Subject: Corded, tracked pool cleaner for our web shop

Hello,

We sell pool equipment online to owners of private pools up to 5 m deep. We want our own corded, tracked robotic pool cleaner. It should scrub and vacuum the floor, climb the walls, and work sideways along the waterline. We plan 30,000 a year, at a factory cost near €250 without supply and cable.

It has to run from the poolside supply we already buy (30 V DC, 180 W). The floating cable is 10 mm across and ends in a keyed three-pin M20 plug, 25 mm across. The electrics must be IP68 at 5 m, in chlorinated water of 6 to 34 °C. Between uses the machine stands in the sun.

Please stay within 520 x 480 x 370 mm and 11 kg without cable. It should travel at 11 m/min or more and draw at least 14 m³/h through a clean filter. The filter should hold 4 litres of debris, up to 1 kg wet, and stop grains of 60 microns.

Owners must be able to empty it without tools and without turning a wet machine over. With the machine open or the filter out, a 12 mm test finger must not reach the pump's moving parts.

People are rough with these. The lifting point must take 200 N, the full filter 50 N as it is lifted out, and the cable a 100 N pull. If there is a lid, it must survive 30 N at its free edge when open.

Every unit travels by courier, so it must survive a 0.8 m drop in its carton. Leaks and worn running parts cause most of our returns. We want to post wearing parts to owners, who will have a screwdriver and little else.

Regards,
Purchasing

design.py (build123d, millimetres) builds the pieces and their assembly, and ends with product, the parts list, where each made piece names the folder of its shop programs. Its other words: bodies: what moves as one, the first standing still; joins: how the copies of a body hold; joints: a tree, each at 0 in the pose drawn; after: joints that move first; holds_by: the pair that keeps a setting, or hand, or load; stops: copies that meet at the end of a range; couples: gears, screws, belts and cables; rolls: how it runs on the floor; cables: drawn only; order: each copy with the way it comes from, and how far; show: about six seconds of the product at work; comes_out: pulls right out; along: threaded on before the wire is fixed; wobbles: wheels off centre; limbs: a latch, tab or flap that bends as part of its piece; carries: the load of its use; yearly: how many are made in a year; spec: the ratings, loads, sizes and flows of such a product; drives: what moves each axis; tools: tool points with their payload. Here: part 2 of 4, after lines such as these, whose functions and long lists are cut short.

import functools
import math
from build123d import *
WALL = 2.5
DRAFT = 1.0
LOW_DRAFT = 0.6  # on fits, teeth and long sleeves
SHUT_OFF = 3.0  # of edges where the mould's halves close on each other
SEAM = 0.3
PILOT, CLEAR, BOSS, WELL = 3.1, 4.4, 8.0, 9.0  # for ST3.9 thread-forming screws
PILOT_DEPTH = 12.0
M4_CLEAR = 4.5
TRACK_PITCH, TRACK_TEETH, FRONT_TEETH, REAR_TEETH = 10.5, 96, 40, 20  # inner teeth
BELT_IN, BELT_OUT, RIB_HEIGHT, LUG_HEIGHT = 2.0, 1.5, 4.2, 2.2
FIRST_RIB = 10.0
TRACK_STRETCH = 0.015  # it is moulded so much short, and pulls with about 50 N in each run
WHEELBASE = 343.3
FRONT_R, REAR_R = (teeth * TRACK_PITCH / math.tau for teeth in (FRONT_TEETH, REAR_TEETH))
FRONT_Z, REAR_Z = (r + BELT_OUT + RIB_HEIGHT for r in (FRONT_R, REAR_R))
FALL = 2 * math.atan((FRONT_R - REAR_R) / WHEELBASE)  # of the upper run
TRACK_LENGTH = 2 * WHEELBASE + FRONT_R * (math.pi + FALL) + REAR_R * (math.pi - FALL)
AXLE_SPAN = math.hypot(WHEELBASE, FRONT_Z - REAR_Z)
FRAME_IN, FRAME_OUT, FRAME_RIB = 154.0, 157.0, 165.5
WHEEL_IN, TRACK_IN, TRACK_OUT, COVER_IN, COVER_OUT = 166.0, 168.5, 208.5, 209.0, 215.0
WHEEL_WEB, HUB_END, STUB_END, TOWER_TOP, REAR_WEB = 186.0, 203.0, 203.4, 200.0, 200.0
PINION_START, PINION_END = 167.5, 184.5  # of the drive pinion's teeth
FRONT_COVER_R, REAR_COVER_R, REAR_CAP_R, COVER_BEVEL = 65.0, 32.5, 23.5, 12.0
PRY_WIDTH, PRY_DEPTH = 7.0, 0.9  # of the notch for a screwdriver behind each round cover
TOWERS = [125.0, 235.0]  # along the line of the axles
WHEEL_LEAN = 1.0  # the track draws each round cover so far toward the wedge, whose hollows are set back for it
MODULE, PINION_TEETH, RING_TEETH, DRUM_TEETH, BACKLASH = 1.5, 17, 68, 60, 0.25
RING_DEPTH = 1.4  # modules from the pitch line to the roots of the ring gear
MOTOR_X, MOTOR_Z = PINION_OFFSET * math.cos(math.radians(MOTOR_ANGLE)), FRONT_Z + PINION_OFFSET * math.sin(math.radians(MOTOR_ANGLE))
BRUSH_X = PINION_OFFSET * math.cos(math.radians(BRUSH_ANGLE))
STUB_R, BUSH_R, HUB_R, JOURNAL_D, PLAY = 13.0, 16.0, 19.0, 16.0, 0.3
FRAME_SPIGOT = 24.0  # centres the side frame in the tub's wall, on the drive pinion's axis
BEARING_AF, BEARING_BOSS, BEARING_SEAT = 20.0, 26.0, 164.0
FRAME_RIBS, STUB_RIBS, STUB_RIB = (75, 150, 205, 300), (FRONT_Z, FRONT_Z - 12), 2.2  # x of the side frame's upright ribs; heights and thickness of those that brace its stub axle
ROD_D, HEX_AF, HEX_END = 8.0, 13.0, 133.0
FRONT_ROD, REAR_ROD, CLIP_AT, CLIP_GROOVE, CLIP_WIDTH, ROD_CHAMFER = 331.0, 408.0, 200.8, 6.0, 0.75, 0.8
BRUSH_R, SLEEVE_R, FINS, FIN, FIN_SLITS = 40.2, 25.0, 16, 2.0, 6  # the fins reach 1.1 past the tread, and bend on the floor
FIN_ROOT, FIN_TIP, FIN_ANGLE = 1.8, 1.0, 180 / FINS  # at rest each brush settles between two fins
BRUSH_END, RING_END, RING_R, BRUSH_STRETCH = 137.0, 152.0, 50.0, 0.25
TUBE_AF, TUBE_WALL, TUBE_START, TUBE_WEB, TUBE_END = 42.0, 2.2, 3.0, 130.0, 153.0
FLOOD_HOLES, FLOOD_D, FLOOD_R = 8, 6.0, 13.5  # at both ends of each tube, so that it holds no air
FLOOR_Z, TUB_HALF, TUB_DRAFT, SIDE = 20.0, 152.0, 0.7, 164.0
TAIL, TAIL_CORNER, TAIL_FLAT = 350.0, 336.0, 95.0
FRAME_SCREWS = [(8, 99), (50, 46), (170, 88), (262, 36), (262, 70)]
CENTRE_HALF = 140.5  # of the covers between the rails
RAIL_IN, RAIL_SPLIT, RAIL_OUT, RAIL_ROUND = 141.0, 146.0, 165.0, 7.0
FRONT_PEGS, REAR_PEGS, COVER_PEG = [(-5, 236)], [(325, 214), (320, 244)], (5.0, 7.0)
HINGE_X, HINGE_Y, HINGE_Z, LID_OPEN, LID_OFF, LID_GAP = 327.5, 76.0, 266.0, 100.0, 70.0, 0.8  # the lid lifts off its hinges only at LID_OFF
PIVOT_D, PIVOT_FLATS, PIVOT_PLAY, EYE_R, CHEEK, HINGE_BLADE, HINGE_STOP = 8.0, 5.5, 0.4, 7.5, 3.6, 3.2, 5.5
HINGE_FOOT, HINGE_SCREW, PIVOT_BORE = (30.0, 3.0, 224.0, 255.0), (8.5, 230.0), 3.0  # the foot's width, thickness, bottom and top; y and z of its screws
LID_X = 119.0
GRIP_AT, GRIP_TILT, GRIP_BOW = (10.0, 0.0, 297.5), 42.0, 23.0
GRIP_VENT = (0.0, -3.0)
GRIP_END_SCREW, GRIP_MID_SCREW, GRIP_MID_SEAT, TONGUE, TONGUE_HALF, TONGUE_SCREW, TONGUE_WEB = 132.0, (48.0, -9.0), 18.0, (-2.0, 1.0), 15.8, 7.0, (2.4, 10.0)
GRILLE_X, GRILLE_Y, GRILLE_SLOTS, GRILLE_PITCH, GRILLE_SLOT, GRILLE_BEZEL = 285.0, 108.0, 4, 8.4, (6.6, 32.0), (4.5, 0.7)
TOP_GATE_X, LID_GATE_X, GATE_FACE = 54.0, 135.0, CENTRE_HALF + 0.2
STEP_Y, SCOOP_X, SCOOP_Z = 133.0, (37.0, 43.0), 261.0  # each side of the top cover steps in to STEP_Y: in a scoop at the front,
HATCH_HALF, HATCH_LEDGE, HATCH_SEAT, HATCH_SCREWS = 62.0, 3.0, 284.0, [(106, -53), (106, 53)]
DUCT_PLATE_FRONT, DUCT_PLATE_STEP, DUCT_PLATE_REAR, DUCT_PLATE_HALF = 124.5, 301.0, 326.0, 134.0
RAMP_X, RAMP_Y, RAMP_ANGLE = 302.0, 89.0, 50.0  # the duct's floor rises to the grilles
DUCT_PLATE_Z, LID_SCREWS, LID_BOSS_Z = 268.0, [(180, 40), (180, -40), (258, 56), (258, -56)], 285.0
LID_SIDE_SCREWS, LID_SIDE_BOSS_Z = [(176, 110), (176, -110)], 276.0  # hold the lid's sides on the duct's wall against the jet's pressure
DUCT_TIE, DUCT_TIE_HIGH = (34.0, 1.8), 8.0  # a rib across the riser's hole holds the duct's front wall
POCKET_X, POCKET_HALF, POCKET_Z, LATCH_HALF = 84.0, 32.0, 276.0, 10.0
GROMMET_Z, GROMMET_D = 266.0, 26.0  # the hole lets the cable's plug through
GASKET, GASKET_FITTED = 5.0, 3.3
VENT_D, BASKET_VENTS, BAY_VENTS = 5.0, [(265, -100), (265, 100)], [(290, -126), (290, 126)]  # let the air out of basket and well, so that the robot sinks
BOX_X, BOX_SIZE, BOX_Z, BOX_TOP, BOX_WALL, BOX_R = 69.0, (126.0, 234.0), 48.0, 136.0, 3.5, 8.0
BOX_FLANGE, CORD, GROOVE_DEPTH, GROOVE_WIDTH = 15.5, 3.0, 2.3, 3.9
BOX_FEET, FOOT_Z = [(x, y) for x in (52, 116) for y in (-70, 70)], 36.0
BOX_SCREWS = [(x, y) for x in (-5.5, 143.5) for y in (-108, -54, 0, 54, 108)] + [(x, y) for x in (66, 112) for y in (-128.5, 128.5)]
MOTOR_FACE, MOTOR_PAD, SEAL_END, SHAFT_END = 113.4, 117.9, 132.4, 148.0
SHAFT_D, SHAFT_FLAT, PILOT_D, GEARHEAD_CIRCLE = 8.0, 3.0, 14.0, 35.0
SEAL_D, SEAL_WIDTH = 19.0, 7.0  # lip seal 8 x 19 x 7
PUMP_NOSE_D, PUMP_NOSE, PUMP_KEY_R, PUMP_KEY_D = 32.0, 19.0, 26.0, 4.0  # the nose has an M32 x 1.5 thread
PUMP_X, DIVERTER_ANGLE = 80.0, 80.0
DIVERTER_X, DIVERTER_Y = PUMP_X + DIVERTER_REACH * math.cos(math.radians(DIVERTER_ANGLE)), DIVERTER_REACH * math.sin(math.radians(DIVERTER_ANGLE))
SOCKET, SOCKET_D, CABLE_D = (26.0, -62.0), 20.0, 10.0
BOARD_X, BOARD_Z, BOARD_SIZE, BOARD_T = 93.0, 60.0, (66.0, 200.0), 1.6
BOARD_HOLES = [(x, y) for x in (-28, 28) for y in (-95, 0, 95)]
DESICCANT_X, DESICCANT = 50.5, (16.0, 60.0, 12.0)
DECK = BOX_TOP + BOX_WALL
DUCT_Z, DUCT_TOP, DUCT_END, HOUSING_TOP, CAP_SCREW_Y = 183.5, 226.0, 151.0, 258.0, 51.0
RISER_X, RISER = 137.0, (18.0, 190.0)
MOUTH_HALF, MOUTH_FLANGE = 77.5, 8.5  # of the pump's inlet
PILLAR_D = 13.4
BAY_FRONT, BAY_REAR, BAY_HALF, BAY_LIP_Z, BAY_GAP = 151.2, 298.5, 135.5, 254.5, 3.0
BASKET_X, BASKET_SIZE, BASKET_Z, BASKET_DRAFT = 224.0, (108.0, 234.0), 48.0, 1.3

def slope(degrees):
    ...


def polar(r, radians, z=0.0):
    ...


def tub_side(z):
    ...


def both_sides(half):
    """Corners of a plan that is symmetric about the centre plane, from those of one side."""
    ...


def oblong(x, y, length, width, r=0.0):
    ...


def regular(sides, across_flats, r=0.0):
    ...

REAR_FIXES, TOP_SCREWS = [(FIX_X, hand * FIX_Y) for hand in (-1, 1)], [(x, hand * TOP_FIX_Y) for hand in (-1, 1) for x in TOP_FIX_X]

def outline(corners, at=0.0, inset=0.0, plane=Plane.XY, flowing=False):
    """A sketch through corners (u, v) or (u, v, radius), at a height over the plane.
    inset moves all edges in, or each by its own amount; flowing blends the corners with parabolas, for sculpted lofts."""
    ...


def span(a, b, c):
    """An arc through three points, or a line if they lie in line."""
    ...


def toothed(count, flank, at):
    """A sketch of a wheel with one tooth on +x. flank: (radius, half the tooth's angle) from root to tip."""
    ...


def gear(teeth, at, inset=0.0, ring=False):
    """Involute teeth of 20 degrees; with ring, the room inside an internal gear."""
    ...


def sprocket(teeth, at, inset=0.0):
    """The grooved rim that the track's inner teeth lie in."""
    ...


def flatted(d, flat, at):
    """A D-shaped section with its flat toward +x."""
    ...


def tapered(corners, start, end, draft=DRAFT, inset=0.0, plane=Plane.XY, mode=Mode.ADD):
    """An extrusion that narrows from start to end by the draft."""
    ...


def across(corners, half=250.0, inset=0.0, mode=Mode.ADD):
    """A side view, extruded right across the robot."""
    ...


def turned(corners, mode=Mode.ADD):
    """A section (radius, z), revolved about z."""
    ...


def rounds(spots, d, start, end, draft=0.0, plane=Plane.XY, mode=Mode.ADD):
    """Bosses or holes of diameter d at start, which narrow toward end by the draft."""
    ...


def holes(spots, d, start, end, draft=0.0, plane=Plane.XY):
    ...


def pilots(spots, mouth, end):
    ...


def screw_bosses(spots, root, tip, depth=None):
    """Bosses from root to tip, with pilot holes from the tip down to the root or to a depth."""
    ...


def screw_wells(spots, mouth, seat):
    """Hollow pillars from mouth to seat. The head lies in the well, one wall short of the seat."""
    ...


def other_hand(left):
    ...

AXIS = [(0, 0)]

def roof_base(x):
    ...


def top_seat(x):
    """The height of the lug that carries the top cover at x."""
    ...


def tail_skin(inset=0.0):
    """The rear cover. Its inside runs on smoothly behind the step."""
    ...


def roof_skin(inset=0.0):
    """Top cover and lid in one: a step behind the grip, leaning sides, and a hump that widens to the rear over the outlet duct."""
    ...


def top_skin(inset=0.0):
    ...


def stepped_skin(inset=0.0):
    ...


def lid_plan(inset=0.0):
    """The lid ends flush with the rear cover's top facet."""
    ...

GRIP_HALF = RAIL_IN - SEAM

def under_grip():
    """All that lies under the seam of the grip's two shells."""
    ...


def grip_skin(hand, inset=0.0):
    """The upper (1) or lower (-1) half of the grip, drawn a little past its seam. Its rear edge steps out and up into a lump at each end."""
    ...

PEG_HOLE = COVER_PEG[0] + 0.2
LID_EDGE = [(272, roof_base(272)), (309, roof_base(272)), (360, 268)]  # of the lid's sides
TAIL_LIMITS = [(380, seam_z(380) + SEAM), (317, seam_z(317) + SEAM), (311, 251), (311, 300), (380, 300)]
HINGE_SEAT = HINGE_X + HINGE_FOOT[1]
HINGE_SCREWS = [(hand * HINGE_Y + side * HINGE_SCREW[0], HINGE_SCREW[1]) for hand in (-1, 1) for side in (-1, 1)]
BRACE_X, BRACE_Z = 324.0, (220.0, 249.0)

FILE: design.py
def under_lid(gap):
    """All that lies this far under the lid's roof and under the edges of its sides."""
    with BuildPart() as room:
        add(roof_skin(WALL + gap))
        across([(x, z - gap) for x, z in LID_EDGE] + [(LID_EDGE[-1][0], 150), (LID_EDGE[0][0], 150)])
    return room.part


def make_rear_cover():
    """Each hinge is screwed into a frame of ribs, and crossed ribs take its twist to the sides."""
    (wide, _, _, top), back = HINGE_FOOT, TAIL + 2
    beside = wide / 2 + 1.4
    with BuildPart() as ribs:
        for hand in (-1, 1):
            for y in (hand * HINGE_Y - beside, hand * HINGE_Y + beside):
                tapered(oblong(y, (BRACE_Z[0] + top) / 2, 2.4, top - BRACE_Z[0] + 5), back, BRACE_X - 0.5, 0.52, plane=Plane.YZ)
            for z in (HINGE_SCREW[1], top - 1.5):
                tapered(oblong(hand * HINGE_Y, z, 2 * beside, 2.2), back, HINGE_SEAT, 0.52, plane=Plane.YZ)
            inner, outer = hand * (HINGE_Y + beside), hand * (CENTRE_HALF - WALL / 2)
            for start, end in (BRACE_Z, BRACE_Z[::-1]):
                loft([outline([(inner, start - t), (outer, end - t), (outer, end + t), (inner, start + t)], x, plane=Plane.YZ) for x, t in ((back, 1.3), (BRACE_X, 1))], ruled=True)
        tapered(oblong(0, BRACE_Z[0], 2 * (HINGE_Y + beside), 2.5), back, BRACE_X + 4, LOW_DRAFT, plane=Plane.YZ)
        rounds(HINGE_SCREWS, BOSS, HINGE_SEAT, back, -LOW_DRAFT, Plane.YZ)
        add(tail_skin(WALL / 2), mode=Mode.INTERSECT)
    with BuildPart() as cover:
        add(tail_skin())
        add(tail_skin(WALL), mode=Mode.SUBTRACT)
        across(TAIL_LIMITS, mode=Mode.INTERSECT)
        add(under_lid(LID_GAP), mode=Mode.INTERSECT)
        add(ribs.part)
        holes(HINGE_SCREWS, PILOT + 0.1, HINGE_SEAT, HINGE_SEAT + PILOT_DEPTH, 0.52, Plane.YZ)
        for hand in (-1, 1):
            holes(REAR_PEGS, PEG_HOLE, hand * (CENTRE_HALF - WALL - 0.5), hand * SIDE, plane=Plane.XZ)
    return cover.part


def opened(x, z, angle=LID_OPEN):
    """Where a point of the lid, given from its hinge, comes to lie when the lid is open so far."""
    point = Vector(x, z).rotate(Axis.Z, -angle)
    return HINGE_X + point.X, HINGE_Z + point.Y


ARM_GAP = HINGE_BLADE + 2 * PLAY
ARM_HALF, ARM_WEB_Z, STOP_REACH = ARM_GAP / 2 + CHEEK, HINGE_Z - HINGE_STOP, 14.0


def make_lid_hinge():
    """A blade with a hollow, flatted pivot on each side. Its leaning front edge stops the open lid."""
    wide, thick, bottom, top = HINGE_FOOT
    blade = [(HINGE_X, bottom), (HINGE_X + 1, bottom + 1), (HINGE_X + 1, top - 1), (HINGE_X + 7.5, top + 4), (HINGE_X + 7.5, HINGE_Z), (HINGE_X + 4, HINGE_Z + STOP_REACH), (HINGE_X, HINGE_Z + STOP_REACH + 1.2),
             opened(-STOP_REACH, -HINGE_STOP), opened(2, -HINGE_STOP), (HINGE_X - 6, top), (HINGE_X - 12, top - 9), (HINGE_X - 4, bottom + 0.5)]
    flats = [opened(x, z, LID_OFF) for x, z, _ in oblong(0, 0, 2 * PIVOT_D, PIVOT_FLATS)]
    with BuildPart() as pivots:
        for hand in (-1, 1):
            rounds([(HINGE_X, HINGE_Z)], PIVOT_D, 0, hand * ARM_HALF, plane=Plane.XZ)
            rounds([(HINGE_X, HINGE_Z)], PIVOT_D, hand * ARM_HALF, hand * (ARM_HALF + 0.5), 45, Plane.XZ)
        across(flats, mode=Mode.INTERSECT)
    with BuildPart() as hinge:
        for reach in (-15, 10):
            tapered(oblong(0, HINGE_Z, HINGE_BLADE, 120), HINGE_X, HINGE_X + reach, LOW_DRAFT, plane=Plane.YZ)
        across(blade, mode=Mode.INTERSECT)
        tapered(oblong(0, (bottom + top) / 2, wide, top - bottom, 4), HINGE_X, HINGE_SEAT, plane=Plane.YZ)
        add(pivots.part)
        holes([(HINGE_X, HINGE_Z)], PIVOT_BORE, -wide, wide, plane=Plane.XZ)
        holes([(side * HINGE_SCREW[0], HINGE_SCREW[1]) for side in (-1, 1)], CLEAR, HINGE_X, HINGE_SEAT, plane=Plane.YZ)
    return hinge.part


TOP_LIMITS = [(-100, roof_base(-100)), (LID_X - SEAM, roof_base(LID_X)), (LID_X - SEAM - 1, 330), (-100, 330)]
POCKET = oblong(POCKET_X + 30, 0, 60, 2 * POCKET_HALF, 10)
GROMMET_WELL = GROMMET_D + 7
HATCH = both_sides([(32, 20, 20), (63, HATCH_HALF, 10), (LID_X + 15, HATCH_HALF)])


def under_roof(depth):
    """All that lies this far under the top cover's inside."""
    return top_skin(WALL).moved(Location((0, 0, -depth)))


def gate_pad(x):
    """A flat on the side's lower edge, behind the flank, where the gate is cut off."""
    tapered(oblong(x, GATE_FACE - 1, 10, 2), roof_base(x) - 1, roof_base(x) + 2.5, LOW_DRAFT)


def make_top_cover():
    with BuildPart() as ledge:  # carries the hatch
        tapered(HATCH, 310, 260, LOW_DRAFT, -HATCH_LEDGE - 0.5)
        add(under_roof(WALL + 0.1), mode=Mode.SUBTRACT)
    with BuildPart() as inside:  # cable seat, seats of the hatch's screws and bosses for its own
        add(ledge.part)
        rounds([SOCKET], GROMMET_WELL + 2 * WALL, GROMMET_Z - WALL, 310, -3)
        rounds(HATCH_SCREWS, PILLAR_D + 2 * WALL, HATCH_SEAT - WALL, 310, -DRAFT)
        rounds(HATCH_SCREWS, BOSS, HATCH_SEAT - PILOT_DEPTH, HATCH_SEAT, -LOW_DRAFT)
        for x, y in TOP_SCREWS:
            rounds([(x, y)], BOSS, top_seat(x), 310, -LOW_DRAFT)
        add(top_skin(WALL / 2), mode=Mode.INTERSECT)
    with BuildPart() as rebate:
        tapered(HATCH, 310, 260, inset=-SEAM - 0.3)
        add(under_roof(0.1), mode=Mode.SUBTRACT)
    with BuildPart() as cover:
        add(stepped_skin())
        add(stepped_skin(WALL), mode=Mode.SUBTRACT)
        gate_pad(TOP_GATE_X)
        across(TOP_LIMITS, mode=Mode.INTERSECT)
        add(inside.part)
        across([(LID_X - SEAM, roof_base(LID_X)), (180, roof_base(LID_X)), (180, 330), (LID_X - SEAM - 1, 330)], mode=Mode.SUBTRACT)
        add(rebate.part, mode=Mode.SUBTRACT)
        add(way_to_pump(), mode=Mode.SUBTRACT)
        holes([SOCKET], GROMMET_WELL, GROMMET_Z, 310, -3)
        holes([SOCKET], GROMMET_D, GROMMET_Z - WALL, GROMMET_Z)
        holes(HATCH_SCREWS, PILLAR_D + 0.6, HATCH_SEAT, 310, -DRAFT)
        pilots(HATCH_SCREWS, HATCH_SEAT, HATCH_SEAT - PILOT_DEPTH)
        for x, y in TOP_SCREWS:
            pilots([(x, y)], top_seat(x), top_seat(x) + (PILOT_DEPTH - 1 if x < SCOOP_X[0] else 20))
    return cover.part


def way_to_pump():
    """The opening inside the hatch's ledge."""
    with BuildPart() as way:
        tapered(HATCH, 310, 260, LOW_DRAFT, HATCH_LEDGE - 0.5)
        with Locations(*[(x, y, HATCH_SEAT) for x, y in HATCH_SCREWS]):
            Cylinder(PILLAR_D / 2 + WALL + 0.5, 60, mode=Mode.SUBTRACT)
    return way.part


def make_hatch():
    """The owner takes it off to reach the impeller. It carries the finger pocket, whose floor is the catch of the lid's latch."""
    with BuildPart() as inside:
        tapered(POCKET, 310, POCKET_Z - WALL, 3, -WALL)
        rounds(HATCH_SCREWS, PILLAR_D, HATCH_SEAT, 310, -LOW_DRAFT)
        add(top_skin(WALL / 2), mode=Mode.INTERSECT)
    with BuildPart() as hatch:
        add(top_skin())
        add(top_skin(WALL), mode=Mode.SUBTRACT)
        add(inside.part)
        tapered(HATCH, 260, 310, inset=-0.3, mode=Mode.INTERSECT)
        across(TOP_LIMITS, mode=Mode.INTERSECT)
        tapered(POCKET, 310, POCKET_Z, 3, mode=Mode.SUBTRACT)
        holes(HATCH_SCREWS, WELL, HATCH_SEAT + WALL, 310, -LOW_DRAFT)
        holes(HATCH_SCREWS, CLEAR, HATCH_SEAT, HATCH_SEAT + WALL)
    return hatch.part


LID_LIMITS = [(LID_X + SEAM, roof_base(LID_X)), *LID_EDGE, (LID_EDGE[-1][0], 340), (LID_X + SEAM + 1, 340)]
GRILLES = [oblong(GRILLE_X + GRILLE_PITCH * k, hand * GRILLE_Y, *GRILLE_SLOT, 1) for hand in (-1, 1) for k in range(GRILLE_SLOTS)]
TOP_SLOT_X = DUCT_PLATE_STEP - 11
LID_SLOTS = GRILLES + [oblong(TOP_SLOT_X, 13 * k, 15, 8, 2) for k in range(-2, 3)]  # 2,200 mm2 in all: the jet presses the robot down with 9 N
LATCH_TIP = POCKET_Z - WALL - 4
LATCH = [(LID_X + 0.8, 297.5), (LID_X + 0.2, POCKET_Z - WALL - 0.2), (LID_X - 1.8, POCKET_Z - WALL - 0.2), (LID_X - 1.8, POCKET_Z - WALL - 0.9), (LID_X + 0.4, LATCH_TIP),
         (LID_X + 1.6, LATCH_TIP), (LID_X + 2.7, 297.5)]


def cut_lid_slots(mode=Mode.SUBTRACT):
    add([Solid.make_loft([outline(slot, z, inset).outer_wire() for z, inset in ((320, -0.3), (276, 0.3))], ruled=True) for slot in LID_SLOTS], mode=mode)


def make_lid():
    with BuildPart() as bosses:
        rounds(LID_SCREWS, BOSS, LID_BOSS_Z, 320, -LOW_DRAFT)
        rounds(LID_SIDE_SCREWS, BOSS, LID_SIDE_BOSS_Z, 320, -LOW_DRAFT)
        add(roof_skin(WALL / 2), mode=Mode.INTERSECT)
    with BuildPart() as bezels:  # a shallow recess round each grille
        (long, wide), (rim, deep) = GRILLE_SLOT, GRILLE_BEZEL
        run = GRILLE_PITCH * (GRILLE_SLOTS - 1)
        for hand in (-1, 1):
            tapered(oblong(GRILLE_X + run / 2, hand * GRILLE_Y, run + long + 2 * rim, wide + 2 * rim, 3), 320, 270)
        add(roof_skin(deep), mode=Mode.SUBTRACT)
    with BuildPart() as latch:  # it widens to its root
        across(LATCH)
        tapered(oblong(LID_X, 0, 10, 2 * LATCH_HALF), LATCH_TIP, 300, -SHUT_OFF, mode=Mode.INTERSECT)
    with BuildPart() as lid:
        add(roof_skin())
        add(roof_skin(WALL), mode=Mode.SUBTRACT)
        gate_pad(LID_GATE_X)
        across(LID_LIMITS, mode=Mode.INTERSECT)
        add(lid_plan(), mode=Mode.INTERSECT)
        add(bezels.part, mode=Mode.SUBTRACT)
        cut_lid_slots()
        add(bosses.part)
        add(latch.part)
        pilots(LID_SCREWS[:2], LID_BOSS_Z, LID_BOSS_Z + 13)
        pilots(LID_SCREWS[2:], LID_BOSS_Z, LID_BOSS_Z + 17)
        pilots(LID_SIDE_SCREWS, LID_SIDE_BOSS_Z, LID_SIDE_BOSS_Z + PILOT_DEPTH)
    return lid.part


DUCT_PLATE_PLAN = both_sides([(DUCT_PLATE_FRONT, DUCT_PLATE_HALF, 8), (DUCT_PLATE_REAR, DUCT_PLATE_HALF), (DUCT_PLATE_REAR, RAMP_Y), (DUCT_PLATE_STEP, RAMP_Y)])
DUCT_PLATE_DRAFTS = [LOW_DRAFT, LOW_DRAFT, SHUT_OFF, LOW_DRAFT, SHUT_OFF, LOW_DRAFT, LOW_DRAFT, LOW_DRAFT]
OVER_RAMP = [(100, DUCT_PLATE_Z), (RAMP_X, DUCT_PLATE_Z), (RAMP_X + 60 / slope(RAMP_ANGLE), DUCT_PLATE_Z + 60), (100, DUCT_PLATE_Z + 60)]
RISER_HOLE = oblong(RISER_X, 0, RISER[0] - 3, RISER[1] - 3, 4)
GASKET_PLAN = both_sides([(DUCT_PLATE_FRONT, DUCT_PLATE_HALF, 8), (BAY_REAR, DUCT_PLATE_HALF, 8)])
GASKET_HOLES = [RISER_HOLE, oblong(BASKET_X, 0, BASKET_SIZE[0] + 2, BASKET_SIZE[1] + 2, 4)]


def keyhole(eye=PIVOT_D + PIVOT_PLAY, throat=PIVOT_FLATS + PIVOT_PLAY):
    """The eye of a hinge arm, and the throat through which it passes the pivot's flats, in side view."""
    half = [(0, throat / 2), (EYE_R - 2.5, throat / 2), (EYE_R + 2, throat / 2 + 2.5)]
    with BuildSketch(Plane.XZ) as hole:
        with Locations((HINGE_X, HINGE_Z)):
            Circle(eye / 2)
        add(outline(shifted(both_sides(half)[::-1], HINGE_X, HINGE_Z)))
    return hole.sketch


def make_lid_duct():
    """The plate under the lid: it shuts the basket, and leads the jet from the riser to the grilles. Two arms of two cheeks each reach back to the hinges,
    and run on inside it as ribs."""
    tangent, root, high = polar(EYE_R, math.radians(114)), DUCT_PLATE_STEP - 1.5, 20
    arm = [(225, DUCT_PLATE_Z + 1), (root - 0.3, DUCT_PLATE_Z + 1), (root, HINGE_Z - 6), (root + 2, HINGE_Z - 12), (HINGE_X - 14, HINGE_Z - 14.5), (HINGE_X + 2, HINGE_Z - EYE_R + 0.5), (HINGE_X + tangent.X, HINGE_Z + tangent.Y),
           (HINGE_X - 18.3, HINGE_Z + 0.3, 2), (HINGE_X - 19.5, HINGE_Z + high - 6), (root, HINGE_Z + high), (280, HINGE_Z + high), (225.5, DUCT_PLATE_Z + 4)]
    with BuildPart() as arm_outline:
        across(arm)
        rounds([(HINGE_X, HINGE_Z)], 2 * EYE_R, -SIDE, SIDE, plane=Plane.XZ)
    with BuildPart() as arms:
        for y in (hand * HINGE_Y + side * (ARM_GAP + CHEEK) / 2 for hand in (-1, 1) for side in (-1, 1)):
            for end in (250, 300):
                tapered(oblong(280, y, 130, CHEEK), ARM_WEB_Z, end, LOW_DRAFT)
        add(arm_outline.part, mode=Mode.INTERSECT)
        for hand in (-1, 1):  # the webs that meet the hinges' blades
            tapered(oblong(HINGE_X - STOP_REACH, hand * HINGE_Y, 12, ARM_GAP + CHEEK), ARM_WEB_Z, ARM_WEB_Z - 3.2)
        extrude(keyhole(), SIDE, both=True, mode=Mode.SUBTRACT)
    with BuildPart() as room:
        tapered(DUCT_PLATE_PLAN, DUCT_PLATE_Z, 320, -LOW_DRAFT, 2.7)
        across(OVER_RAMP, inset=WALL, mode=Mode.INTERSECT)
    with BuildPart() as duct:
        loft([outline(DUCT_PLATE_PLAN, DUCT_PLATE_Z + rise, [rise * slope(draft) for draft in DUCT_PLATE_DRAFTS]) for rise in (-1, 45)], ruled=True)
        across(OVER_RAMP, mode=Mode.INTERSECT)
        add(room.part, mode=Mode.SUBTRACT)
        add(roof_skin(WALL + SEAM), mode=Mode.INTERSECT)
        add(arms.part)
        extrude(outline(RISER_HOLE, DUCT_PLATE_Z), WALL, mode=Mode.SUBTRACT)
        tapered(oblong(DUCT_PLATE_FRONT + (WALL + DUCT_TIE[0]) / 2, 0, *DUCT_TIE), DUCT_PLATE_Z, DUCT_PLATE_Z + DUCT_TIE_HIGH)
        holes(BASKET_VENTS + BAY_VENTS, VENT_D, DUCT_PLATE_Z, DUCT_PLATE_Z + WALL, -DRAFT)
        screw_wells(LID_SCREWS, DUCT_PLATE_Z, LID_BOSS_Z)
        screw_wells(LID_SIDE_SCREWS, DUCT_PLATE_Z, LID_SIDE_BOSS_Z)
    return duct.part


def make_lid_gasket():
    """Very soft EPDM foam (5 kPa when squeezed by a third) with a self-adhesive back. It parts dirty water, clean water and the jet."""
    with BuildPart() as gasket:
        extrude(outline(GASKET_PLAN), GASKET, dir=(0, 0, 1))
        extrude([outline(hole) for hole in GASKET_HOLES], GASKET, mode=Mode.SUBTRACT)
        holes(BAY_VENTS, VENT_D, 0, GASKET)
    return gasket.part


GRIP_SCREWS = [(hand * GRIP_END_SCREW, side * TONGUE_SCREW, TONGUE) for hand in (1, -1) for side in (-1, 1)] + [
    (hand * GRIP_MID_SCREW[0], GRIP_MID_SCREW[1], (GRIP_MID_SEAT,) * 2) for hand in (1, -1)]  # from below
GRIP_NOTCH = [(-TONGUE_HALF - 0.8, -5), (TONGUE_HALF + 0.8, -5), (TONGUE_HALF + 0.4, TONGUE[1] + SEAM), (-TONGUE_HALF - 0.4, TONGUE[1] + SEAM)]  # for the tongue, in the end walls


def grip_ends(hand):
    """The square ends of a shell, with draft."""
    return [(x * (GRIP_HALF - z * slope(DRAFT)), hand * z) for x, z in ((-1, -40), (1, -40), (1, 50), (-1, 50))]


def make_grip():
    """The upper shell. Its ends follow the rails' corners, stand a little proud of them and are closed."""
    with BuildPart() as bosses:
        for s, y, seat in GRIP_SCREWS:
            rounds([(s, y)], BOSS, seat[1], 45, -LOW_DRAFT)
        add(grip_skin(1, WALL / 2), mode=Mode.INTERSECT)
    with BuildPart() as room:
        add(grip_skin(1, WALL))
        across(grip_ends(1), inset=WALL - 0.3, mode=Mode.INTERSECT)
    with BuildPart() as grip:
        add(grip_skin(1))
        across(grip_ends(1), mode=Mode.INTERSECT)
        add(room.part, mode=Mode.SUBTRACT)
        add(under_grip(), mode=Mode.SUBTRACT)
        extrude(outline(GRIP_NOTCH, plane=Plane.YZ), RAIL_IN, both=True, mode=Mode.SUBTRACT)
        add(bosses.part)
        for s, y, seat in GRIP_SCREWS:
            pilots([(s, y)], seat[1], seat[1] + PILOT_DEPTH - 1)
        holes([GRIP_VENT], 3, 45, GRIP_BOW)
    return grip.part


def make_grip_liner():
    with BuildPart() as wells:
        for s, y, seat in GRIP_SCREWS:
            rounds([(s, y)], WELL + 2.6, seat[0], -25, -DRAFT)
        add(grip_skin(-1, WALL / 2), mode=Mode.INTERSECT)
    with BuildPart() as liner:
        add(grip_skin(-1))
        add(grip_skin(-1, WALL), mode=Mode.SUBTRACT)
        add(under_grip(), mode=Mode.INTERSECT)
        across(grip_ends(-1), mode=Mode.INTERSECT)
        add(wells.part)
        for s, y, seat in GRIP_SCREWS:
            holes([(s, y)], WELL - 1, seat[0] - WALL, -25, -DRAFT)
            holes([(s, y)], CLEAR, seat[0], seat[0] - WALL)
    return liner.part


# Running gear

def on_track(s, out):
    """The point s along the track's pitch line, from under the front axle rearward, and out from that line."""
    s %= TRACK_LENGTH
    front, rear, top = Vector(0, FRONT_Z, TRACK_IN), Vector(WHEELBASE, REAR_Z, TRACK_IN), math.pi / 2 - FALL
    if s < WHEELBASE:
        return front + Vector(s, -FRONT_R - out)
    if (s := s - WHEELBASE) < REAR_R * (math.pi - FALL):
        return rear + polar(REAR_R + out, s / REAR_R - math.pi / 2)
    if (s := s - REAR_R * (math.pi - FALL)) < WHEELBASE:
        return rear + polar(REAR_R + out, top) + polar(s, top + math.pi / 2)
    return front + polar(FRONT_R + out, top + (s - WHEELBASE) / FRONT_R)


def on_free_track(s, out):
    """The same point of the track as it is moulded, shorter than its way over the wheels."""
    return on_track(s, out) + (Vector(WHEELBASE / 2, FRONT_Z, TRACK_IN) - on_track(s, 0)) * TRACK_STRETCH


def track_edge(path, count, base, shape):
    """One edge of the track, with count like teeth. shape: runs of (along, height) points; three make an arc."""
    edges, pitch = [], TRACK_LENGTH / count
    for k in range(count):
        land = [shape[-1][-1], (pitch / 2, 0), (pitch + shape[0][0][0], 0)]
        for run in shape + [land]:
            points = [path(FIRST_RIB + k * pitch + along, base + height) for along, height in run]
            edges.append(span(*points) if len(points) == 3 else Edge.make_line(*points))
    return Wire(edges)


def loop(path, out, at):
    """The track's smooth outline, out from its pitch line."""
    marks = [0, WHEELBASE, WHEELBASE + REAR_R * (math.pi - FALL), 2 * WHEELBASE + REAR_R * (math.pi - FALL), TRACK_LENGTH]
    return Face(Wire([span(*(path(s, out) + Vector(0, 0, at - TRACK_IN) for s in (a, (a + b) / 2, b))) for a, b in zip(marks, marks[1:])]))


def track_along(path):
    h = RIB_HEIGHT
    rib = [[(-5, 0), (-2.8, 1.3), (-1.6, h)], [(-1.6, h), (-0.7, h)], [(-0.7, h), (0, h - 0.6), (0.7, h)], [(0.7, h), (1.6, h)], [(1.6, h), (2.8, 1.3), (5, 0)]]
    lug = [[(-2.3, 0), (-1.3, -LUG_HEIGHT)], [(-1.3, -LUG_HEIGHT), (1.3, -LUG_HEIGHT)], [(1.3, -LUG_HEIGHT), (2.3, 0)]]
    low, high = BELT_OUT + 1.6, BELT_OUT + h + 0.6
    with BuildPart() as track:
        extrude(Face(track_edge(path, TRACK_TEETH // 2, BELT_OUT, rib), [track_edge(path, TRACK_TEETH, -BELT_IN, lug)]), TRACK_OUT - TRACK_IN, dir=(0, 0, 1))
        loft([loop(path, *level) for level in ((low, TRACK_IN - 0.5), (high, TRACK_IN + 3), (high, TRACK_OUT - 3), (low, TRACK_OUT + 0.5))], ruled=True, mode=Mode.INTERSECT)
    return track.part


def make_track():
    return track_along(on_track)


def narrowed(r, start, z):
    """A radius that is r at start, with the least draft."""
    return r - abs(z - start) * slope(LOW_DRAFT)


RIM_BORE, COVER_BEAD, COVER_CATCH, COVER_SKIRT = 60.2, 0.65, 205.4, 201.5
WHEEL_FLANGE, FLANGE_HIGH = TRACK_IN - SEAM, 1.0  # the inner flanges guide the belt up to this height over its pitch line
BEADS = 4
FRONT_BEAD, REAR_BEAD = 12.0, 7.0  # their lengths


def bead_window(bore, catch, floor, length):
    """The way by which the mould's inner half reaches the underside of a bead on +x."""
    top = oblong(bore - 1.5, 0, 3, length + 1)
    return Solid.make_loft([outline(top, catch).outer_wire(), outline(top, floor, (floor - catch) * slope(LOW_DRAFT)).outer_wire()], ruled=True)


def snap_beads(bore, bead, catch, top, floor, length):
    """Short beads inside a rim, each over its window, for a cover to snap behind."""
    sweep_angle = math.degrees(length / bore)
    section = [(bore + 0.5, catch), (bore - bead, catch), (bore - bead + 0.02, catch + 1.4), (bore + 0.1, top), (bore + 0.5, top)]
    for k in range(BEADS):
        revolve(outline(section, plane=Plane.XZ.rotated((0, 0, 360 * k / BEADS - sweep_angle / 2))), Axis.Z, sweep_angle)
    with PolarLocations(0, BEADS):
        add(bead_window(bore, catch, floor, length), mode=Mode.SUBTRACT)


def make_drive_wheel():
    web_top, ring_back = WHEEL_WEB + 3, MODULE * (RING_TEETH / 2 + RING_DEPTH) + 2.1
    with BuildPart() as wheel:
        loft([sprocket(FRONT_TEETH, WHEEL_FLANGE), sprocket(FRONT_TEETH, COVER_IN, 0.4)], ruled=True)
        rounds(AXIS, 2 * (FRONT_R + FLANGE_HIGH), WHEEL_IN, WHEEL_FLANGE)
        # hollow from outside
        turned([(0, COVER_IN), (0, HUB_END), (HUB_R - 0.5, HUB_END), (HUB_R - 0.2, web_top), (ring_back - 0.3, web_top, 1), (ring_back, WHEEL_FLANGE + 0.3),
                (RIM_BORE - 0.45, WHEEL_FLANGE + 0.3), (RIM_BORE, COVER_IN)], Mode.SUBTRACT)
        snap_beads(RIM_BORE, COVER_BEAD, COVER_CATCH, COVER_IN, WHEEL_IN, FRONT_BEAD)
        loft([gear(RING_TEETH, WHEEL_IN, ring=True), gear(RING_TEETH, WHEEL_WEB, 0.2, True)], ruled=True, mode=Mode.SUBTRACT)
        rounds(AXIS, 2 * HUB_R, WHEEL_WEB, WHEEL_FLANGE, LOW_DRAFT)
        holes(AXIS, 2 * BUSH_R, WHEEL_FLANGE, HUB_END, LOW_DRAFT)
        with PolarLocations(0, 8, 22.5):
            add(Solid.make_loft([outline([(HUB_R - 1.5, -t), (RIM_BORE + 0.8, -t), (RIM_BORE + 0.8, t), (HUB_R - 1.5, t)], z).outer_wire() for z, t in ((web_top - 1, 1.1), (199, 0.9))], ruled=True))
            add(Solid.make_loft([outline([(ring_back - 1.2, -t), (RIM_BORE + 0.8, -t), (RIM_BORE + 0.8, t), (ring_back - 1.2, t)], z).outer_wire() for z, t in ((WHEEL_FLANGE, 1.32), (web_top - 1, 1.1))], ruled=True))
        with Locations((0, 0, WHEEL_WEB)), PolarLocations(36, 4):
            Cylinder(9, 6, mode=Mode.SUBTRACT)
    return wheel.part


def make_wheel_bush():
    bore = lambda z: narrowed(STUB_R + PLAY / 2, FRAME_RIB, z)
    with BuildPart() as bush:
        turned([(bore(WHEEL_IN) + 0.5, WHEEL_IN - 0.2), (HUB_R - 0.5, WHEEL_IN - 0.2), (HUB_R - 0.5, WHEEL_FLANGE), (BUSH_R + 0.025, WHEEL_FLANGE),
                (narrowed(BUSH_R + 0.025, WHEEL_FLANGE, HUB_END - 0.6), HUB_END - 0.6), (BUSH_R - 1, HUB_END), (bore(HUB_END), HUB_END), (bore(WHEEL_IN + 0.3), WHEEL_IN + 0.3)])
    return bush.part


def make_retainer():
    """Holds a drive wheel on its stub."""
    with BuildPart() as retainer:
        turned([(CLEAR / 2, 0), (HUB_R - 0.5, 0), (HUB_R - 0.7, 4), (HUB_R - 2.5, 4), (HUB_R - 3, WALL), (CLEAR / 2, WALL)])
    return retainer.part


def pry_notch(r, z):
    """The room for a screwdriver's blade under a cover's rim, from radius r outward along +x."""
    return Solid.make_loft([outline([(-half, z), (half, z), (half, z + high), (-half, z + high)], x, plane=Plane.YZ).outer_wire()
                            for x, half, high in ((r, PRY_WIDTH / 2, PRY_DEPTH), (r + 60, PRY_WIDTH / 2 + 1, PRY_DEPTH + 1))], ruled=True)

def make_wheel_cover():
    skirt, barb, face = RIM_BORE - COVER_BEAD - 0.1, COVER_CATCH - 0.1, FRONT_COVER_R - COVER_BEVEL
    with BuildPart() as cover:
        turned([(0, COVER_OUT), (face, COVER_OUT, 20), (FRONT_COVER_R - 0.1, COVER_OUT - 2.2, 1.2), (FRONT_COVER_R, COVER_IN),
                (skirt + 0.05, COVER_IN), (skirt, barb), (skirt + COVER_BEAD, barb), (skirt + COVER_BEAD, barb - 1), (skirt - 0.3, COVER_SKIRT), (skirt - 1.3, COVER_SKIRT),
                (skirt - 1.6, COVER_OUT - WALL - 0.8), (face, COVER_OUT - WALL), (0, COVER_OUT - WALL)])
        add(pry_notch(RIM_BORE + 1, COVER_IN), mode=Mode.SUBTRACT)
    return cover.part


def spigot(root):
    """The journal and the hexagon by which a pinion or rear wheel drives its brush tube."""
    turned([(0, root), (JOURNAL_D / 2 + (root - WHEEL_IN) * slope(LOW_DRAFT), root), (narrowed(JOURNAL_D / 2, WHEEL_IN, TUBE_END), TUBE_END), (0, TUBE_END)])
    tapered(regular(6, HEX_AF, 1), TUBE_END, HEX_END + 1, LOW_DRAFT)
    tapered(regular(6, HEX_AF, 1), HEX_END + 1, HEX_END, 30, (TUBE_END - HEX_END - 1) * slope(LOW_DRAFT))


def pinion_teeth(start):
    loft([gear(PINION_TEETH, start), gear(PINION_TEETH, PINION_END, 0.18)], ruled=True)
    holes(AXIS, 17, PINION_END, start + 3, DRAFT)


def shaft_socket(mouth, floor):
    """A D-shaped bore for a motor's shaft, and the hole for the screw in its end."""
    loft([flatted(SHAFT_D + 2 * play, SHAFT_FLAT + play, z) for z, play in ((mouth, 0.02 + (floor - mouth) * slope(0.52)), (floor, 0.02))], ruled=True, mode=Mode.SUBTRACT)
    holes(AXIS, SHAFT_D + 1.2, mouth, mouth + 0.6, 45)
    holes(AXIS, M4_CLEAR, floor, floor + 3)


def make_drive_pinion():
    with BuildPart() as pinion:
        pinion_teeth(PINION_START)
        turned([(0, SEAL_END + 2), (6.8, SEAL_END + 2), (7, SHAFT_END - 1), (narrowed(JOURNAL_D / 2, PINION_START, SHAFT_END + 2), SHAFT_END + 2), (JOURNAL_D / 2, PINION_START), (0, PINION_START)])
        holes(AXIS, 10.6, PINION_START + 3, SHAFT_END + 3, LOW_DRAFT)
        shaft_socket(SEAL_END + 2, SHAFT_END)
    return pinion.part


def make_brush_pinion():
    with BuildPart() as pinion:
        pinion_teeth(WHEEL_IN)
        spigot(WHEEL_IN)
        holes(AXIS, ROD_D + PLAY, WHEEL_IN, HEX_END, -LOW_DRAFT)
    return pinion.part


REAR_FACE, CAP_BORE, CAP_BEAD, CAP_CATCH, CAP_SKIRT = COVER_OUT - 2.5, 21.6, 0.5, 208.8, 205.5
REAR_RIM = REAR_R - BELT_IN - LUG_HEIGHT - 2.5


def make_rear_wheel():
    with BuildPart() as wheel:
        loft([sprocket(REAR_TEETH, COVER_IN), sprocket(REAR_TEETH, WHEEL_FLANGE, 0.4)], ruled=True)
        turned([(0, COVER_IN), (REAR_COVER_R, COVER_IN), (REAR_COVER_R - 0.1, REAR_FACE, 1.5), (0, REAR_FACE)])
        # hollow from inside; the recess outside takes the axle's clip and the cap
        turned([(0, WHEEL_FLANGE), (REAR_RIM, WHEEL_FLANGE), (narrowed(REAR_RIM, WHEEL_FLANGE, COVER_IN), COVER_IN), (CAP_BORE + 2.4, COVER_IN), (CAP_BORE + 2.2, REAR_WEB - 3, 1), (0, REAR_WEB - 3)], Mode.SUBTRACT)
        holes(AXIS, 2 * CAP_BORE, REAR_FACE, REAR_WEB, LOW_DRAFT)
        snap_beads(CAP_BORE, CAP_BEAD, CAP_CATCH, REAR_FACE, REAR_WEB - 3, REAR_BEAD)
        spigot(REAR_WEB - 2)
        holes(AXIS, ROD_D + PLAY, REAR_WEB, HEX_END, -0.52)
    return wheel.part


GUIDE_BORE, GUIDE_END = 18.0, WHEEL_FLANGE + 7


def make_rear_flange():
    """Guides the track's inner edge. It is pressed into the rear wheel, and the side frame shuts it in."""
    fit = lambda z: narrowed(REAR_RIM + 0.04, WHEEL_FLANGE, z)
    with BuildPart() as flange:
        turned([(GUIDE_BORE, WHEEL_IN), (REAR_R + FLANGE_HIGH, WHEEL_IN), (REAR_R + FLANGE_HIGH, WHEEL_FLANGE - 0.7), (REAR_R - BELT_IN, WHEEL_FLANGE), (fit(WHEEL_FLANGE), WHEEL_FLANGE),
                (fit(GUIDE_END - 1), GUIDE_END - 1), (REAR_RIM - 0.6, GUIDE_END), (REAR_RIM - 1.8, GUIDE_END), (REAR_RIM - 2, WHEEL_FLANGE), (GUIDE_BORE, WHEEL_FLANGE)])
    return flange.part


def make_rear_cap():
    skirt, barb = CAP_BORE - CAP_BEAD - 0.08, CAP_CATCH - 0.1
    with BuildPart() as cap:
        turned([(0, COVER_OUT), (REAR_CAP_R - 8, COVER_OUT, 60), (REAR_CAP_R - 0.05, COVER_OUT - 0.7, 0.8), (REAR_CAP_R, REAR_FACE), (skirt + 0.05, REAR_FACE), (skirt, barb), (skirt + CAP_BEAD, barb),
                (skirt + CAP_BEAD, barb - 0.9), (skirt - 0.3, CAP_SKIRT), (skirt - 1.2, CAP_SKIRT), (skirt - 1.5, REAR_FACE), (0, REAR_FACE + 0.4)])
        add(pry_notch(CAP_BORE, REAR_FACE), mode=Mode.SUBTRACT)
    return cap.part


TOWER_SPOTS = [(t * WHEELBASE / AXLE_SPAN, FRONT_Z - t * (FRONT_Z - REAR_Z) / AXLE_SPAN) for t in TOWERS]
FRAME_PLAN = [(-36, 22, 12), (WHEELBASE + 20, 19, 18), (WHEELBASE + 20, 66, 22), (150, 105, 100), (-8, 105, 12), (-36, 66, 20)]
PINION_BEARING, BEARINGS = [(MOTOR_X, MOTOR_Z)], [(BRUSH_X, REAR_Z), (WHEELBASE, REAR_Z)]
BEARING_PLAN = regular(8, BEARING_AF, 2)
STUB = [(0, FRONT_Z)]


@functools.cache
def make_left_side_frame():
    """Carries the stub axle, the bushes of both pinions and of the rear wheel, and the side cover."""
    with BuildPart() as pads:  # they follow the draft of the tub's wall
        rounds(FRAME_SCREWS, BOSS + 2, FRAME_IN, TUB_HALF - 1, DRAFT)
        extrude(outline([(0, tub_side(0)), (140, tub_side(140)), (140, 140), (0, 140)], -100, plane=Plane.YZ), 500, dir=(1, 0, 0), mode=Mode.SUBTRACT)
    with BuildPart() as ribs:
        for x in FRAME_RIBS:
            tapered(oblong(x, 62, 2, 100), FRAME_OUT, FRAME_RIB)
        for z in STUB_RIBS:  # they hold the stub axle square against the track's pull
            tapered(oblong(FRAME_RIBS[1] / 2, z, FRAME_RIBS[1], STUB_RIB), FRAME_OUT, BEARING_SEAT)
        tapered(FRAME_PLAN, FRAME_IN, FRAME_RIB, inset=WALL / 2, mode=Mode.INTERSECT)
    with BuildPart() as frame:
        tapered(FRAME_PLAN, FRAME_IN, FRAME_RIB)
        tapered(FRAME_PLAN, FRAME_RIB, FRAME_OUT, inset=WALL, mode=Mode.SUBTRACT)
        add(ribs.part)
        add(pads.part)
        rounds(FRAME_SCREWS, BOSS + 0.4, FRAME_OUT, FRAME_RIB, DRAFT)
        rounds(PINION_BEARING, FRAME_SPIGOT, FRAME_IN, TUB_HALF - 1.5, DRAFT)
        holes(PINION_BEARING, JOURNAL_D + 2, FRAME_IN, TUB_HALF - 2, LOW_DRAFT)
        holes(PINION_BEARING, BEARING_BOSS + 3, BEARING_SEAT, FRAME_RIB, -DRAFT)
        rounds(BEARINGS + PINION_BEARING, BEARING_BOSS, FRAME_OUT, BEARING_SEAT, DRAFT)
        for x, z in BEARINGS + PINION_BEARING:
            tapered([(x + u, z + v, r) for u, v, r in BEARING_PLAN], BEARING_SEAT, FRAME_IN, LOW_DRAFT, mode=Mode.SUBTRACT)
        holes(FRAME_SCREWS, PILOT + 0.2, FRAME_RIB, TUB_HALF - 1, 0.52)
        rounds(STUB, 2 * BUSH_R + 2, FRAME_OUT, FRAME_RIB, DRAFT)
        rounds(STUB, 2 * STUB_R, FRAME_RIB, STUB_END, LOW_DRAFT)
        holes(STUB, 2 * BUSH_R - 4, FRAME_IN, FRAME_RIB - 3, DRAFT)
        holes(STUB, 2 * STUB_R - 6, FRAME_RIB - 3, STUB_END - 3, LOW_DRAFT)
        rounds(STUB, BOSS + 0.4, STUB_END - 3, STUB_END - PILOT_DEPTH, DRAFT)
        pilots(STUB, STUB_END, STUB_END - PILOT_DEPTH)
        screw_wells(TOWER_SPOTS, FRAME_IN, TOWER_TOP)
    return frame.part


def make_right_side_frame():
    return other_hand(make_left_side_frame())


def make_brush_bush():
    """A wearing part for the brushes' journals, and the drive pinions' outer bearing; it is changed from outside. Its eight sides key it in the side frame, and its flange takes the thrust."""
    with BuildPart() as bush:
        tapered(BEARING_PLAN, BEARING_SEAT, FRAME_IN + 0.6, LOW_DRAFT, -0.025)
        tapered(BEARING_PLAN, FRAME_IN + 0.6, FRAME_IN, 40, 0.08)
        rounds(AXIS, BEARING_BOSS - 0.5, BEARING_SEAT, WHEEL_IN - PLAY)
        holes(AXIS, JOURNAL_D + PLAY, WHEEL_IN, FRAME_IN, LOW_DRAFT)
        holes(AXIS, JOURNAL_D + 1.4, WHEEL_IN - PLAY, WHEEL_IN - PLAY - 0.6, 45)
    return bush.part


@functools.cache
def wedge_skin(inset=0.0):
    """The side cover along the line of the axles, with its bevels and the hollows for the round covers."""
    lean = (FRONT_COVER_R - REAR_COVER_R) / AXLE_SPAN
    half = lambda x: (FRONT_COVER_R - lean * x) / math.sqrt(1 - lean * lean)
    corners = both_sides([(26, half(26)), (AXLE_SPAN - 12, half(AXLE_SPAN - 12))])
    bevel = lambda sides: [sides + inset * 2.5, inset, sides + inset * 2.5, inset]
    with BuildPart() as wedge:
        if inset:
            loft([outline(corners, COVER_IN - 1, inset), outline(corners, COVER_IN, inset + 0.1), outline(corners, COVER_OUT - inset, bevel(COVER_BEVEL - 1.9 * inset))], ruled=True)
        else:
            loft([outline(corners, COVER_IN), outline(corners, COVER_IN + 2, 0.05), outline(corners, COVER_OUT, [COVER_BEVEL, 0.2] * 2)], ruled=True)
        for x, r in ((WHEEL_LEAN, FRONT_COVER_R), (AXLE_SPAN - WHEEL_LEAN, REAR_COVER_R)):
            holes([(x, 0)], 2 * (r + 0.8 + inset) - 0.5, COVER_IN - 1, COVER_OUT + 1, -15)
    return wedge.part


def make_side_cover():
    with BuildPart() as cover:
        add(wedge_skin())
        add(wedge_skin(WALL), mode=Mode.SUBTRACT)
        screw_bosses([(t, 0) for t in TOWERS], COVER_OUT - WALL + 0.5, TOWER_TOP)
    return cover.part


# Brushes

def tube_plan(z, inset=0.0):
    """The brush tube's eight-sided outside, which keys the brush and narrows outward."""
    return outline(regular(8, TUBE_AF, 4), z, inset + (z - TUBE_START) * slope(0.55))


FLOOD_SPOTS = [tuple(polar(FLOOD_R, (k + 0.5) * math.tau / FLOOD_HOLES))[:2] for k in range(FLOOD_HOLES)]


def make_brush_tube():
    with BuildPart() as tube:
        loft([tube_plan(TUBE_START), tube_plan(TUBE_END)], ruled=True)
        loft([tube_plan(TUBE_START, TUBE_WALL), tube_plan(TUBE_WEB, TUBE_WALL)], ruled=True, mode=Mode.SUBTRACT)
        loft([tube_plan(TUBE_WEB + WALL, TUBE_WALL + 0.3), tube_plan(TUBE_END, TUBE_WALL - 0.3)], ruled=True, mode=Mode.SUBTRACT)
        rounds(AXIS, HEX_AF + 6.5, TUBE_WEB + 1, TUBE_END, DRAFT)
        tapered(regular(6, HEX_AF, 1), TUBE_END, TUBE_WEB + WALL, LOW_DRAFT, 0.025, mode=Mode.SUBTRACT)
        holes(AXIS, ROD_D + 1, TUBE_WEB, TUBE_WEB + WALL)
        holes(FLOOD_SPOTS, FLOOD_D, TUBE_WEB, TUBE_WEB + WALL)
    return tube.part


PLUG_FACE, PLUG_END = 1.25, TUBE_START + 10


def make_tube_plug():
    fit = TUBE_WALL - 0.025
    with BuildPart() as plug:
        rounds(AXIS, 2 * SLEEVE_R - 1, PLUG_FACE, TUBE_START)
        loft([tube_plan(TUBE_START, fit), tube_plan(PLUG_END - 0.6, fit), tube_plan(PLUG_END, fit + 0.5)], ruled=True)
        loft([tube_plan(TUBE_START + 0.3, fit + 2), tube_plan(PLUG_END, fit + 1.7)], ruled=True, mode=Mode.SUBTRACT)
        rounds(AXIS, ROD_D + 4.8, TUBE_START, PLUG_END, DRAFT)
        holes(AXIS, ROD_D + PLAY, PLUG_END, PLUG_FACE, -LOW_DRAFT)
        holes(AXIS, ROD_D + 1.4, PLUG_FACE, PLUG_FACE + 0.6, 45)
        holes(FLOOD_SPOTS, FLOOD_D, PLUG_FACE, TUBE_START + 1)
    return plug.part


def make_brush():
    step = (BRUSH_END - TUBE_START) / (FIN_SLITS + 1)
    with BuildPart() as brush:
        extrude(Rot(0, 0, FIN_ANGLE) * toothed(FINS, [(SLEEVE_R, FIN_ROOT / 2 / SLEEVE_R), (BRUSH_R, FIN_TIP / 2 / BRUSH_R)], TUBE_START), BRUSH_END - TUBE_START, dir=(0, 0, 1))
        loft([tube_plan(TUBE_START, BRUSH_STRETCH), tube_plan(BRUSH_END, BRUSH_STRETCH)], ruled=True, mode=Mode.SUBTRACT)
        for k in range(FIN_SLITS):
            z = TUBE_START + (k + 1) * step
            turned([(SLEEVE_R + 7, z - 0.6), (BRUSH_R + 1, z - 1), (BRUSH_R + 1, z + 1), (SLEEVE_R + 7, z + 0.6)], Mode.SUBTRACT)
    return brush.part


RING_MID = (BRUSH_END + RING_END) / 2


def make_brush_ring():
    """The soft half ring with ribs at each end of the rear brush; its middle points along +x."""
    with BuildPart() as ring:
        rounds(AXIS, 2 * SLEEVE_R + 1, BRUSH_END, RING_END)
        revolve(outline(oblong((SLEEVE_R + RING_R) / 2, RING_MID, RING_R - SLEEVE_R, 3, 0.8), plane=Plane.XZ.rotated((0, 0, -90))), Axis.Z, 180)
        for k in range(FINS):
            angle = (k - FINS / 2 + 1) * 360 / FINS
            reach = RING_R - 2.5 if abs(angle) <= 113 else REAR_Z
            rib = [(SLEEVE_R - 1, BRUSH_END), (reach - 6, BRUSH_END), (reach, BRUSH_END + 4), (reach, RING_END - 4), (reach - 6, RING_END), (SLEEVE_R - 1, RING_END)]
            extrude(outline(rib, plane=Plane.XZ.rotated((0, 0, angle))), FIN / 2, both=True)
        loft([tube_plan(BRUSH_END, BRUSH_STRETCH), tube_plan(RING_END, BRUSH_STRETCH)], ruled=True, mode=Mode.SUBTRACT)
    return ring.part


def make_front_rod():
    with BuildPart() as rod:
        Cylinder(ROD_D / 2, FRONT_ROD)
        chamfer(rod.edges().filter_by(GeomType.CIRCLE), ROD_CHAMFER)
    return rod.part


def make_rear_axle():
    with BuildPart() as axle:
        Cylinder(ROD_D / 2, REAR_ROD)
        chamfer(axle.edges().filter_by(GeomType.CIRCLE), ROD_CHAMFER)
        for hand in (-1, 1):  # grooves for DIN 6799 clips
            turned(oblong(CLIP_GROOVE / 2 + 1, hand * (CLIP_AT + CLIP_WIDTH / 2), 2, CLIP_WIDTH), Mode.SUBTRACT)
    return axle.part


# Motor unit

BOX_PLAN = oblong(BOX_X, 0, *BOX_SIZE, BOX_R)
BOX_GROWTH = (BOX_TOP - BOX_Z) * slope(LOW_DRAFT)
BOX_CHIN = [(-40, 127.4), (54.4, 33), (-40, 33)]  # clears the arch over the front brush
FLANGE_Z = BOX_TOP - GROOVE_DEPTH
CORD_OUT = BOX_GROWTH + 1.2  # from the plan of the box to the middle of the cord
GEARHEAD_HOLES = [tuple(polar(GEARHEAD_CIRCLE / 2, math.radians(45 + 90 * k)))[:2] for k in range(4)]
PUMP_KEY = [(0, -PUMP_KEY_R)]
DIVERTER_HOLES = [(-GEARHEAD_CIRCLE / 2, 0), (GEARHEAD_CIRCLE / 2, 0)]
PUMP, DIVERTER = [(PUMP_X, 0)], [(DIVERTER_X, DIVERTER_Y)]
LEG_Z, DECK_RIM, DUCT_FLOOR = DECK + 11, DECK + 5, DUCT_Z - WALL
PLENUM = [(29, 16, 12), (70, MOUTH_HALF, 8)]  # its slanted walls leave room for a hand on the cable's plug
MOTOR_RIB = [(MOTOR_FACE - 0.3, BOX_Z), (MOTOR_FACE, MOTOR_Z - 18.5), (MOTOR_FACE, MOTOR_Z + 18), (MOTOR_FACE + 2, MOTOR_Z + 20), (MOTOR_FACE + 2, BOX_Z)]


def shifted(spots, x, y):
    return [(x + u, y + v) for u, v in spots]


@functools.cache
def box_skin(inset=0.0):
    with BuildPart() as box:
        tapered(BOX_PLAN, BOX_Z + inset, BOX_TOP, -LOW_DRAFT, inset)
        across(BOX_CHIN, inset=-inset, mode=Mode.SUBTRACT)
    return box.part


def make_motor_box():
    with BuildPart() as inside:
        for hand in (-1, 1):  # the gearheads seat on two flat ribs each
            for u, _ in GEARHEAD_HOLES[:2]:
                extrude(outline([(hand * y, z) for y, z in MOTOR_RIB], MOTOR_X + u, plane=Plane.YZ), 1.8, both=True)
        rounds(shifted(BOARD_HOLES, BOARD_X, 0), 6, BOARD_Z, BOX_Z, -DRAFT)
        tapered(oblong(DESICCANT_X, 0, *DESICCANT[:2], 3), BOX_Z, BOARD_Z - 1.5, inset=-2)  # a pocket that grips the desiccant
        tapered(oblong(DESICCANT_X, 0, *DESICCANT[:2], 3), BOX_Z + BOX_WALL, BOARD_Z, -DRAFT, 0.25, mode=Mode.SUBTRACT)
        add(box_skin(BOX_WALL / 2), mode=Mode.INTERSECT)
    with BuildPart() as box:
        add(box_skin())
        # the flange, with the groove for the cord and a boss for each screw
        loft([outline(BOX_PLAN, z, inset) for z, inset in ((FLANGE_Z - 3.5, 0), (FLANGE_Z - 3, -BOX_FLANGE - 1), (BOX_TOP, -BOX_FLANGE - 1.1))], ruled=True)
        extrude(Face(outline(BOX_PLAN, FLANGE_Z, -CORD_OUT - GROOVE_WIDTH / 2).outer_wire(), [outline(BOX_PLAN, FLANGE_Z, GROOVE_WIDTH / 2 - CORD_OUT).outer_wire()]), 5, dir=(0, 0, 1), mode=Mode.SUBTRACT)
        extrude(Face(outline(BOX_PLAN, FLANGE_Z, 1 - BOX_FLANGE).outer_wire(), [outline(BOX_PLAN, FLANGE_Z, -CORD_OUT - GROOVE_WIDTH / 2 - 2).outer_wire()]), 5, dir=(0, 0, 1), mode=Mode.SUBTRACT)
        rounds(BOX_SCREWS, BOSS + 0.8, BOX_TOP, BOX_TOP - 12, DRAFT)
        pilots(BOX_SCREWS, BOX_TOP, BOX_TOP - 10.5)
        screw_bosses(BOX_FEET, BOX_Z, FOOT_Z)
        for hand in (-1, 1):
            rounds([(MOTOR_X, MOTOR_Z)], SEAL_D + 6, hand * (MOTOR_FACE + 2), hand * SEAL_END, LOW_DRAFT, Plane.XZ)
            rounds(shifted(GEARHEAD_HOLES, MOTOR_X, MOTOR_Z), 9, hand * (MOTOR_FACE + 2), hand * MOTOR_PAD, 0, Plane.XZ)
        add(box_skin(BOX_WALL), mode=Mode.SUBTRACT)
        add(inside.part)
        for hand in (-1, 1):
            holes([(MOTOR_X, MOTOR_Z)], SEAL_D - 0.06, hand * (SEAL_END - 2 * SEAL_WIDTH), hand * SEAL_END, 0, Plane.XZ)
            holes([(MOTOR_X, MOTOR_Z)], SEAL_D + 1, hand * SEAL_END, hand * (SEAL_END - 0.6), 45, Plane.XZ)
        holes([(MOTOR_X, MOTOR_Z)], PILOT_D + 0.2, -SEAL_END, SEAL_END, 0, Plane.XZ)
        holes(shifted(GEARHEAD_HOLES, MOTOR_X, MOTOR_Z), M4_CLEAR, -MOTOR_PAD, MOTOR_PAD, 0, Plane.XZ)
        holes(shifted(BOARD_HOLES, BOARD_X, 0), 2.3, BOARD_Z, BOX_Z + BOX_WALL)
    return box.part
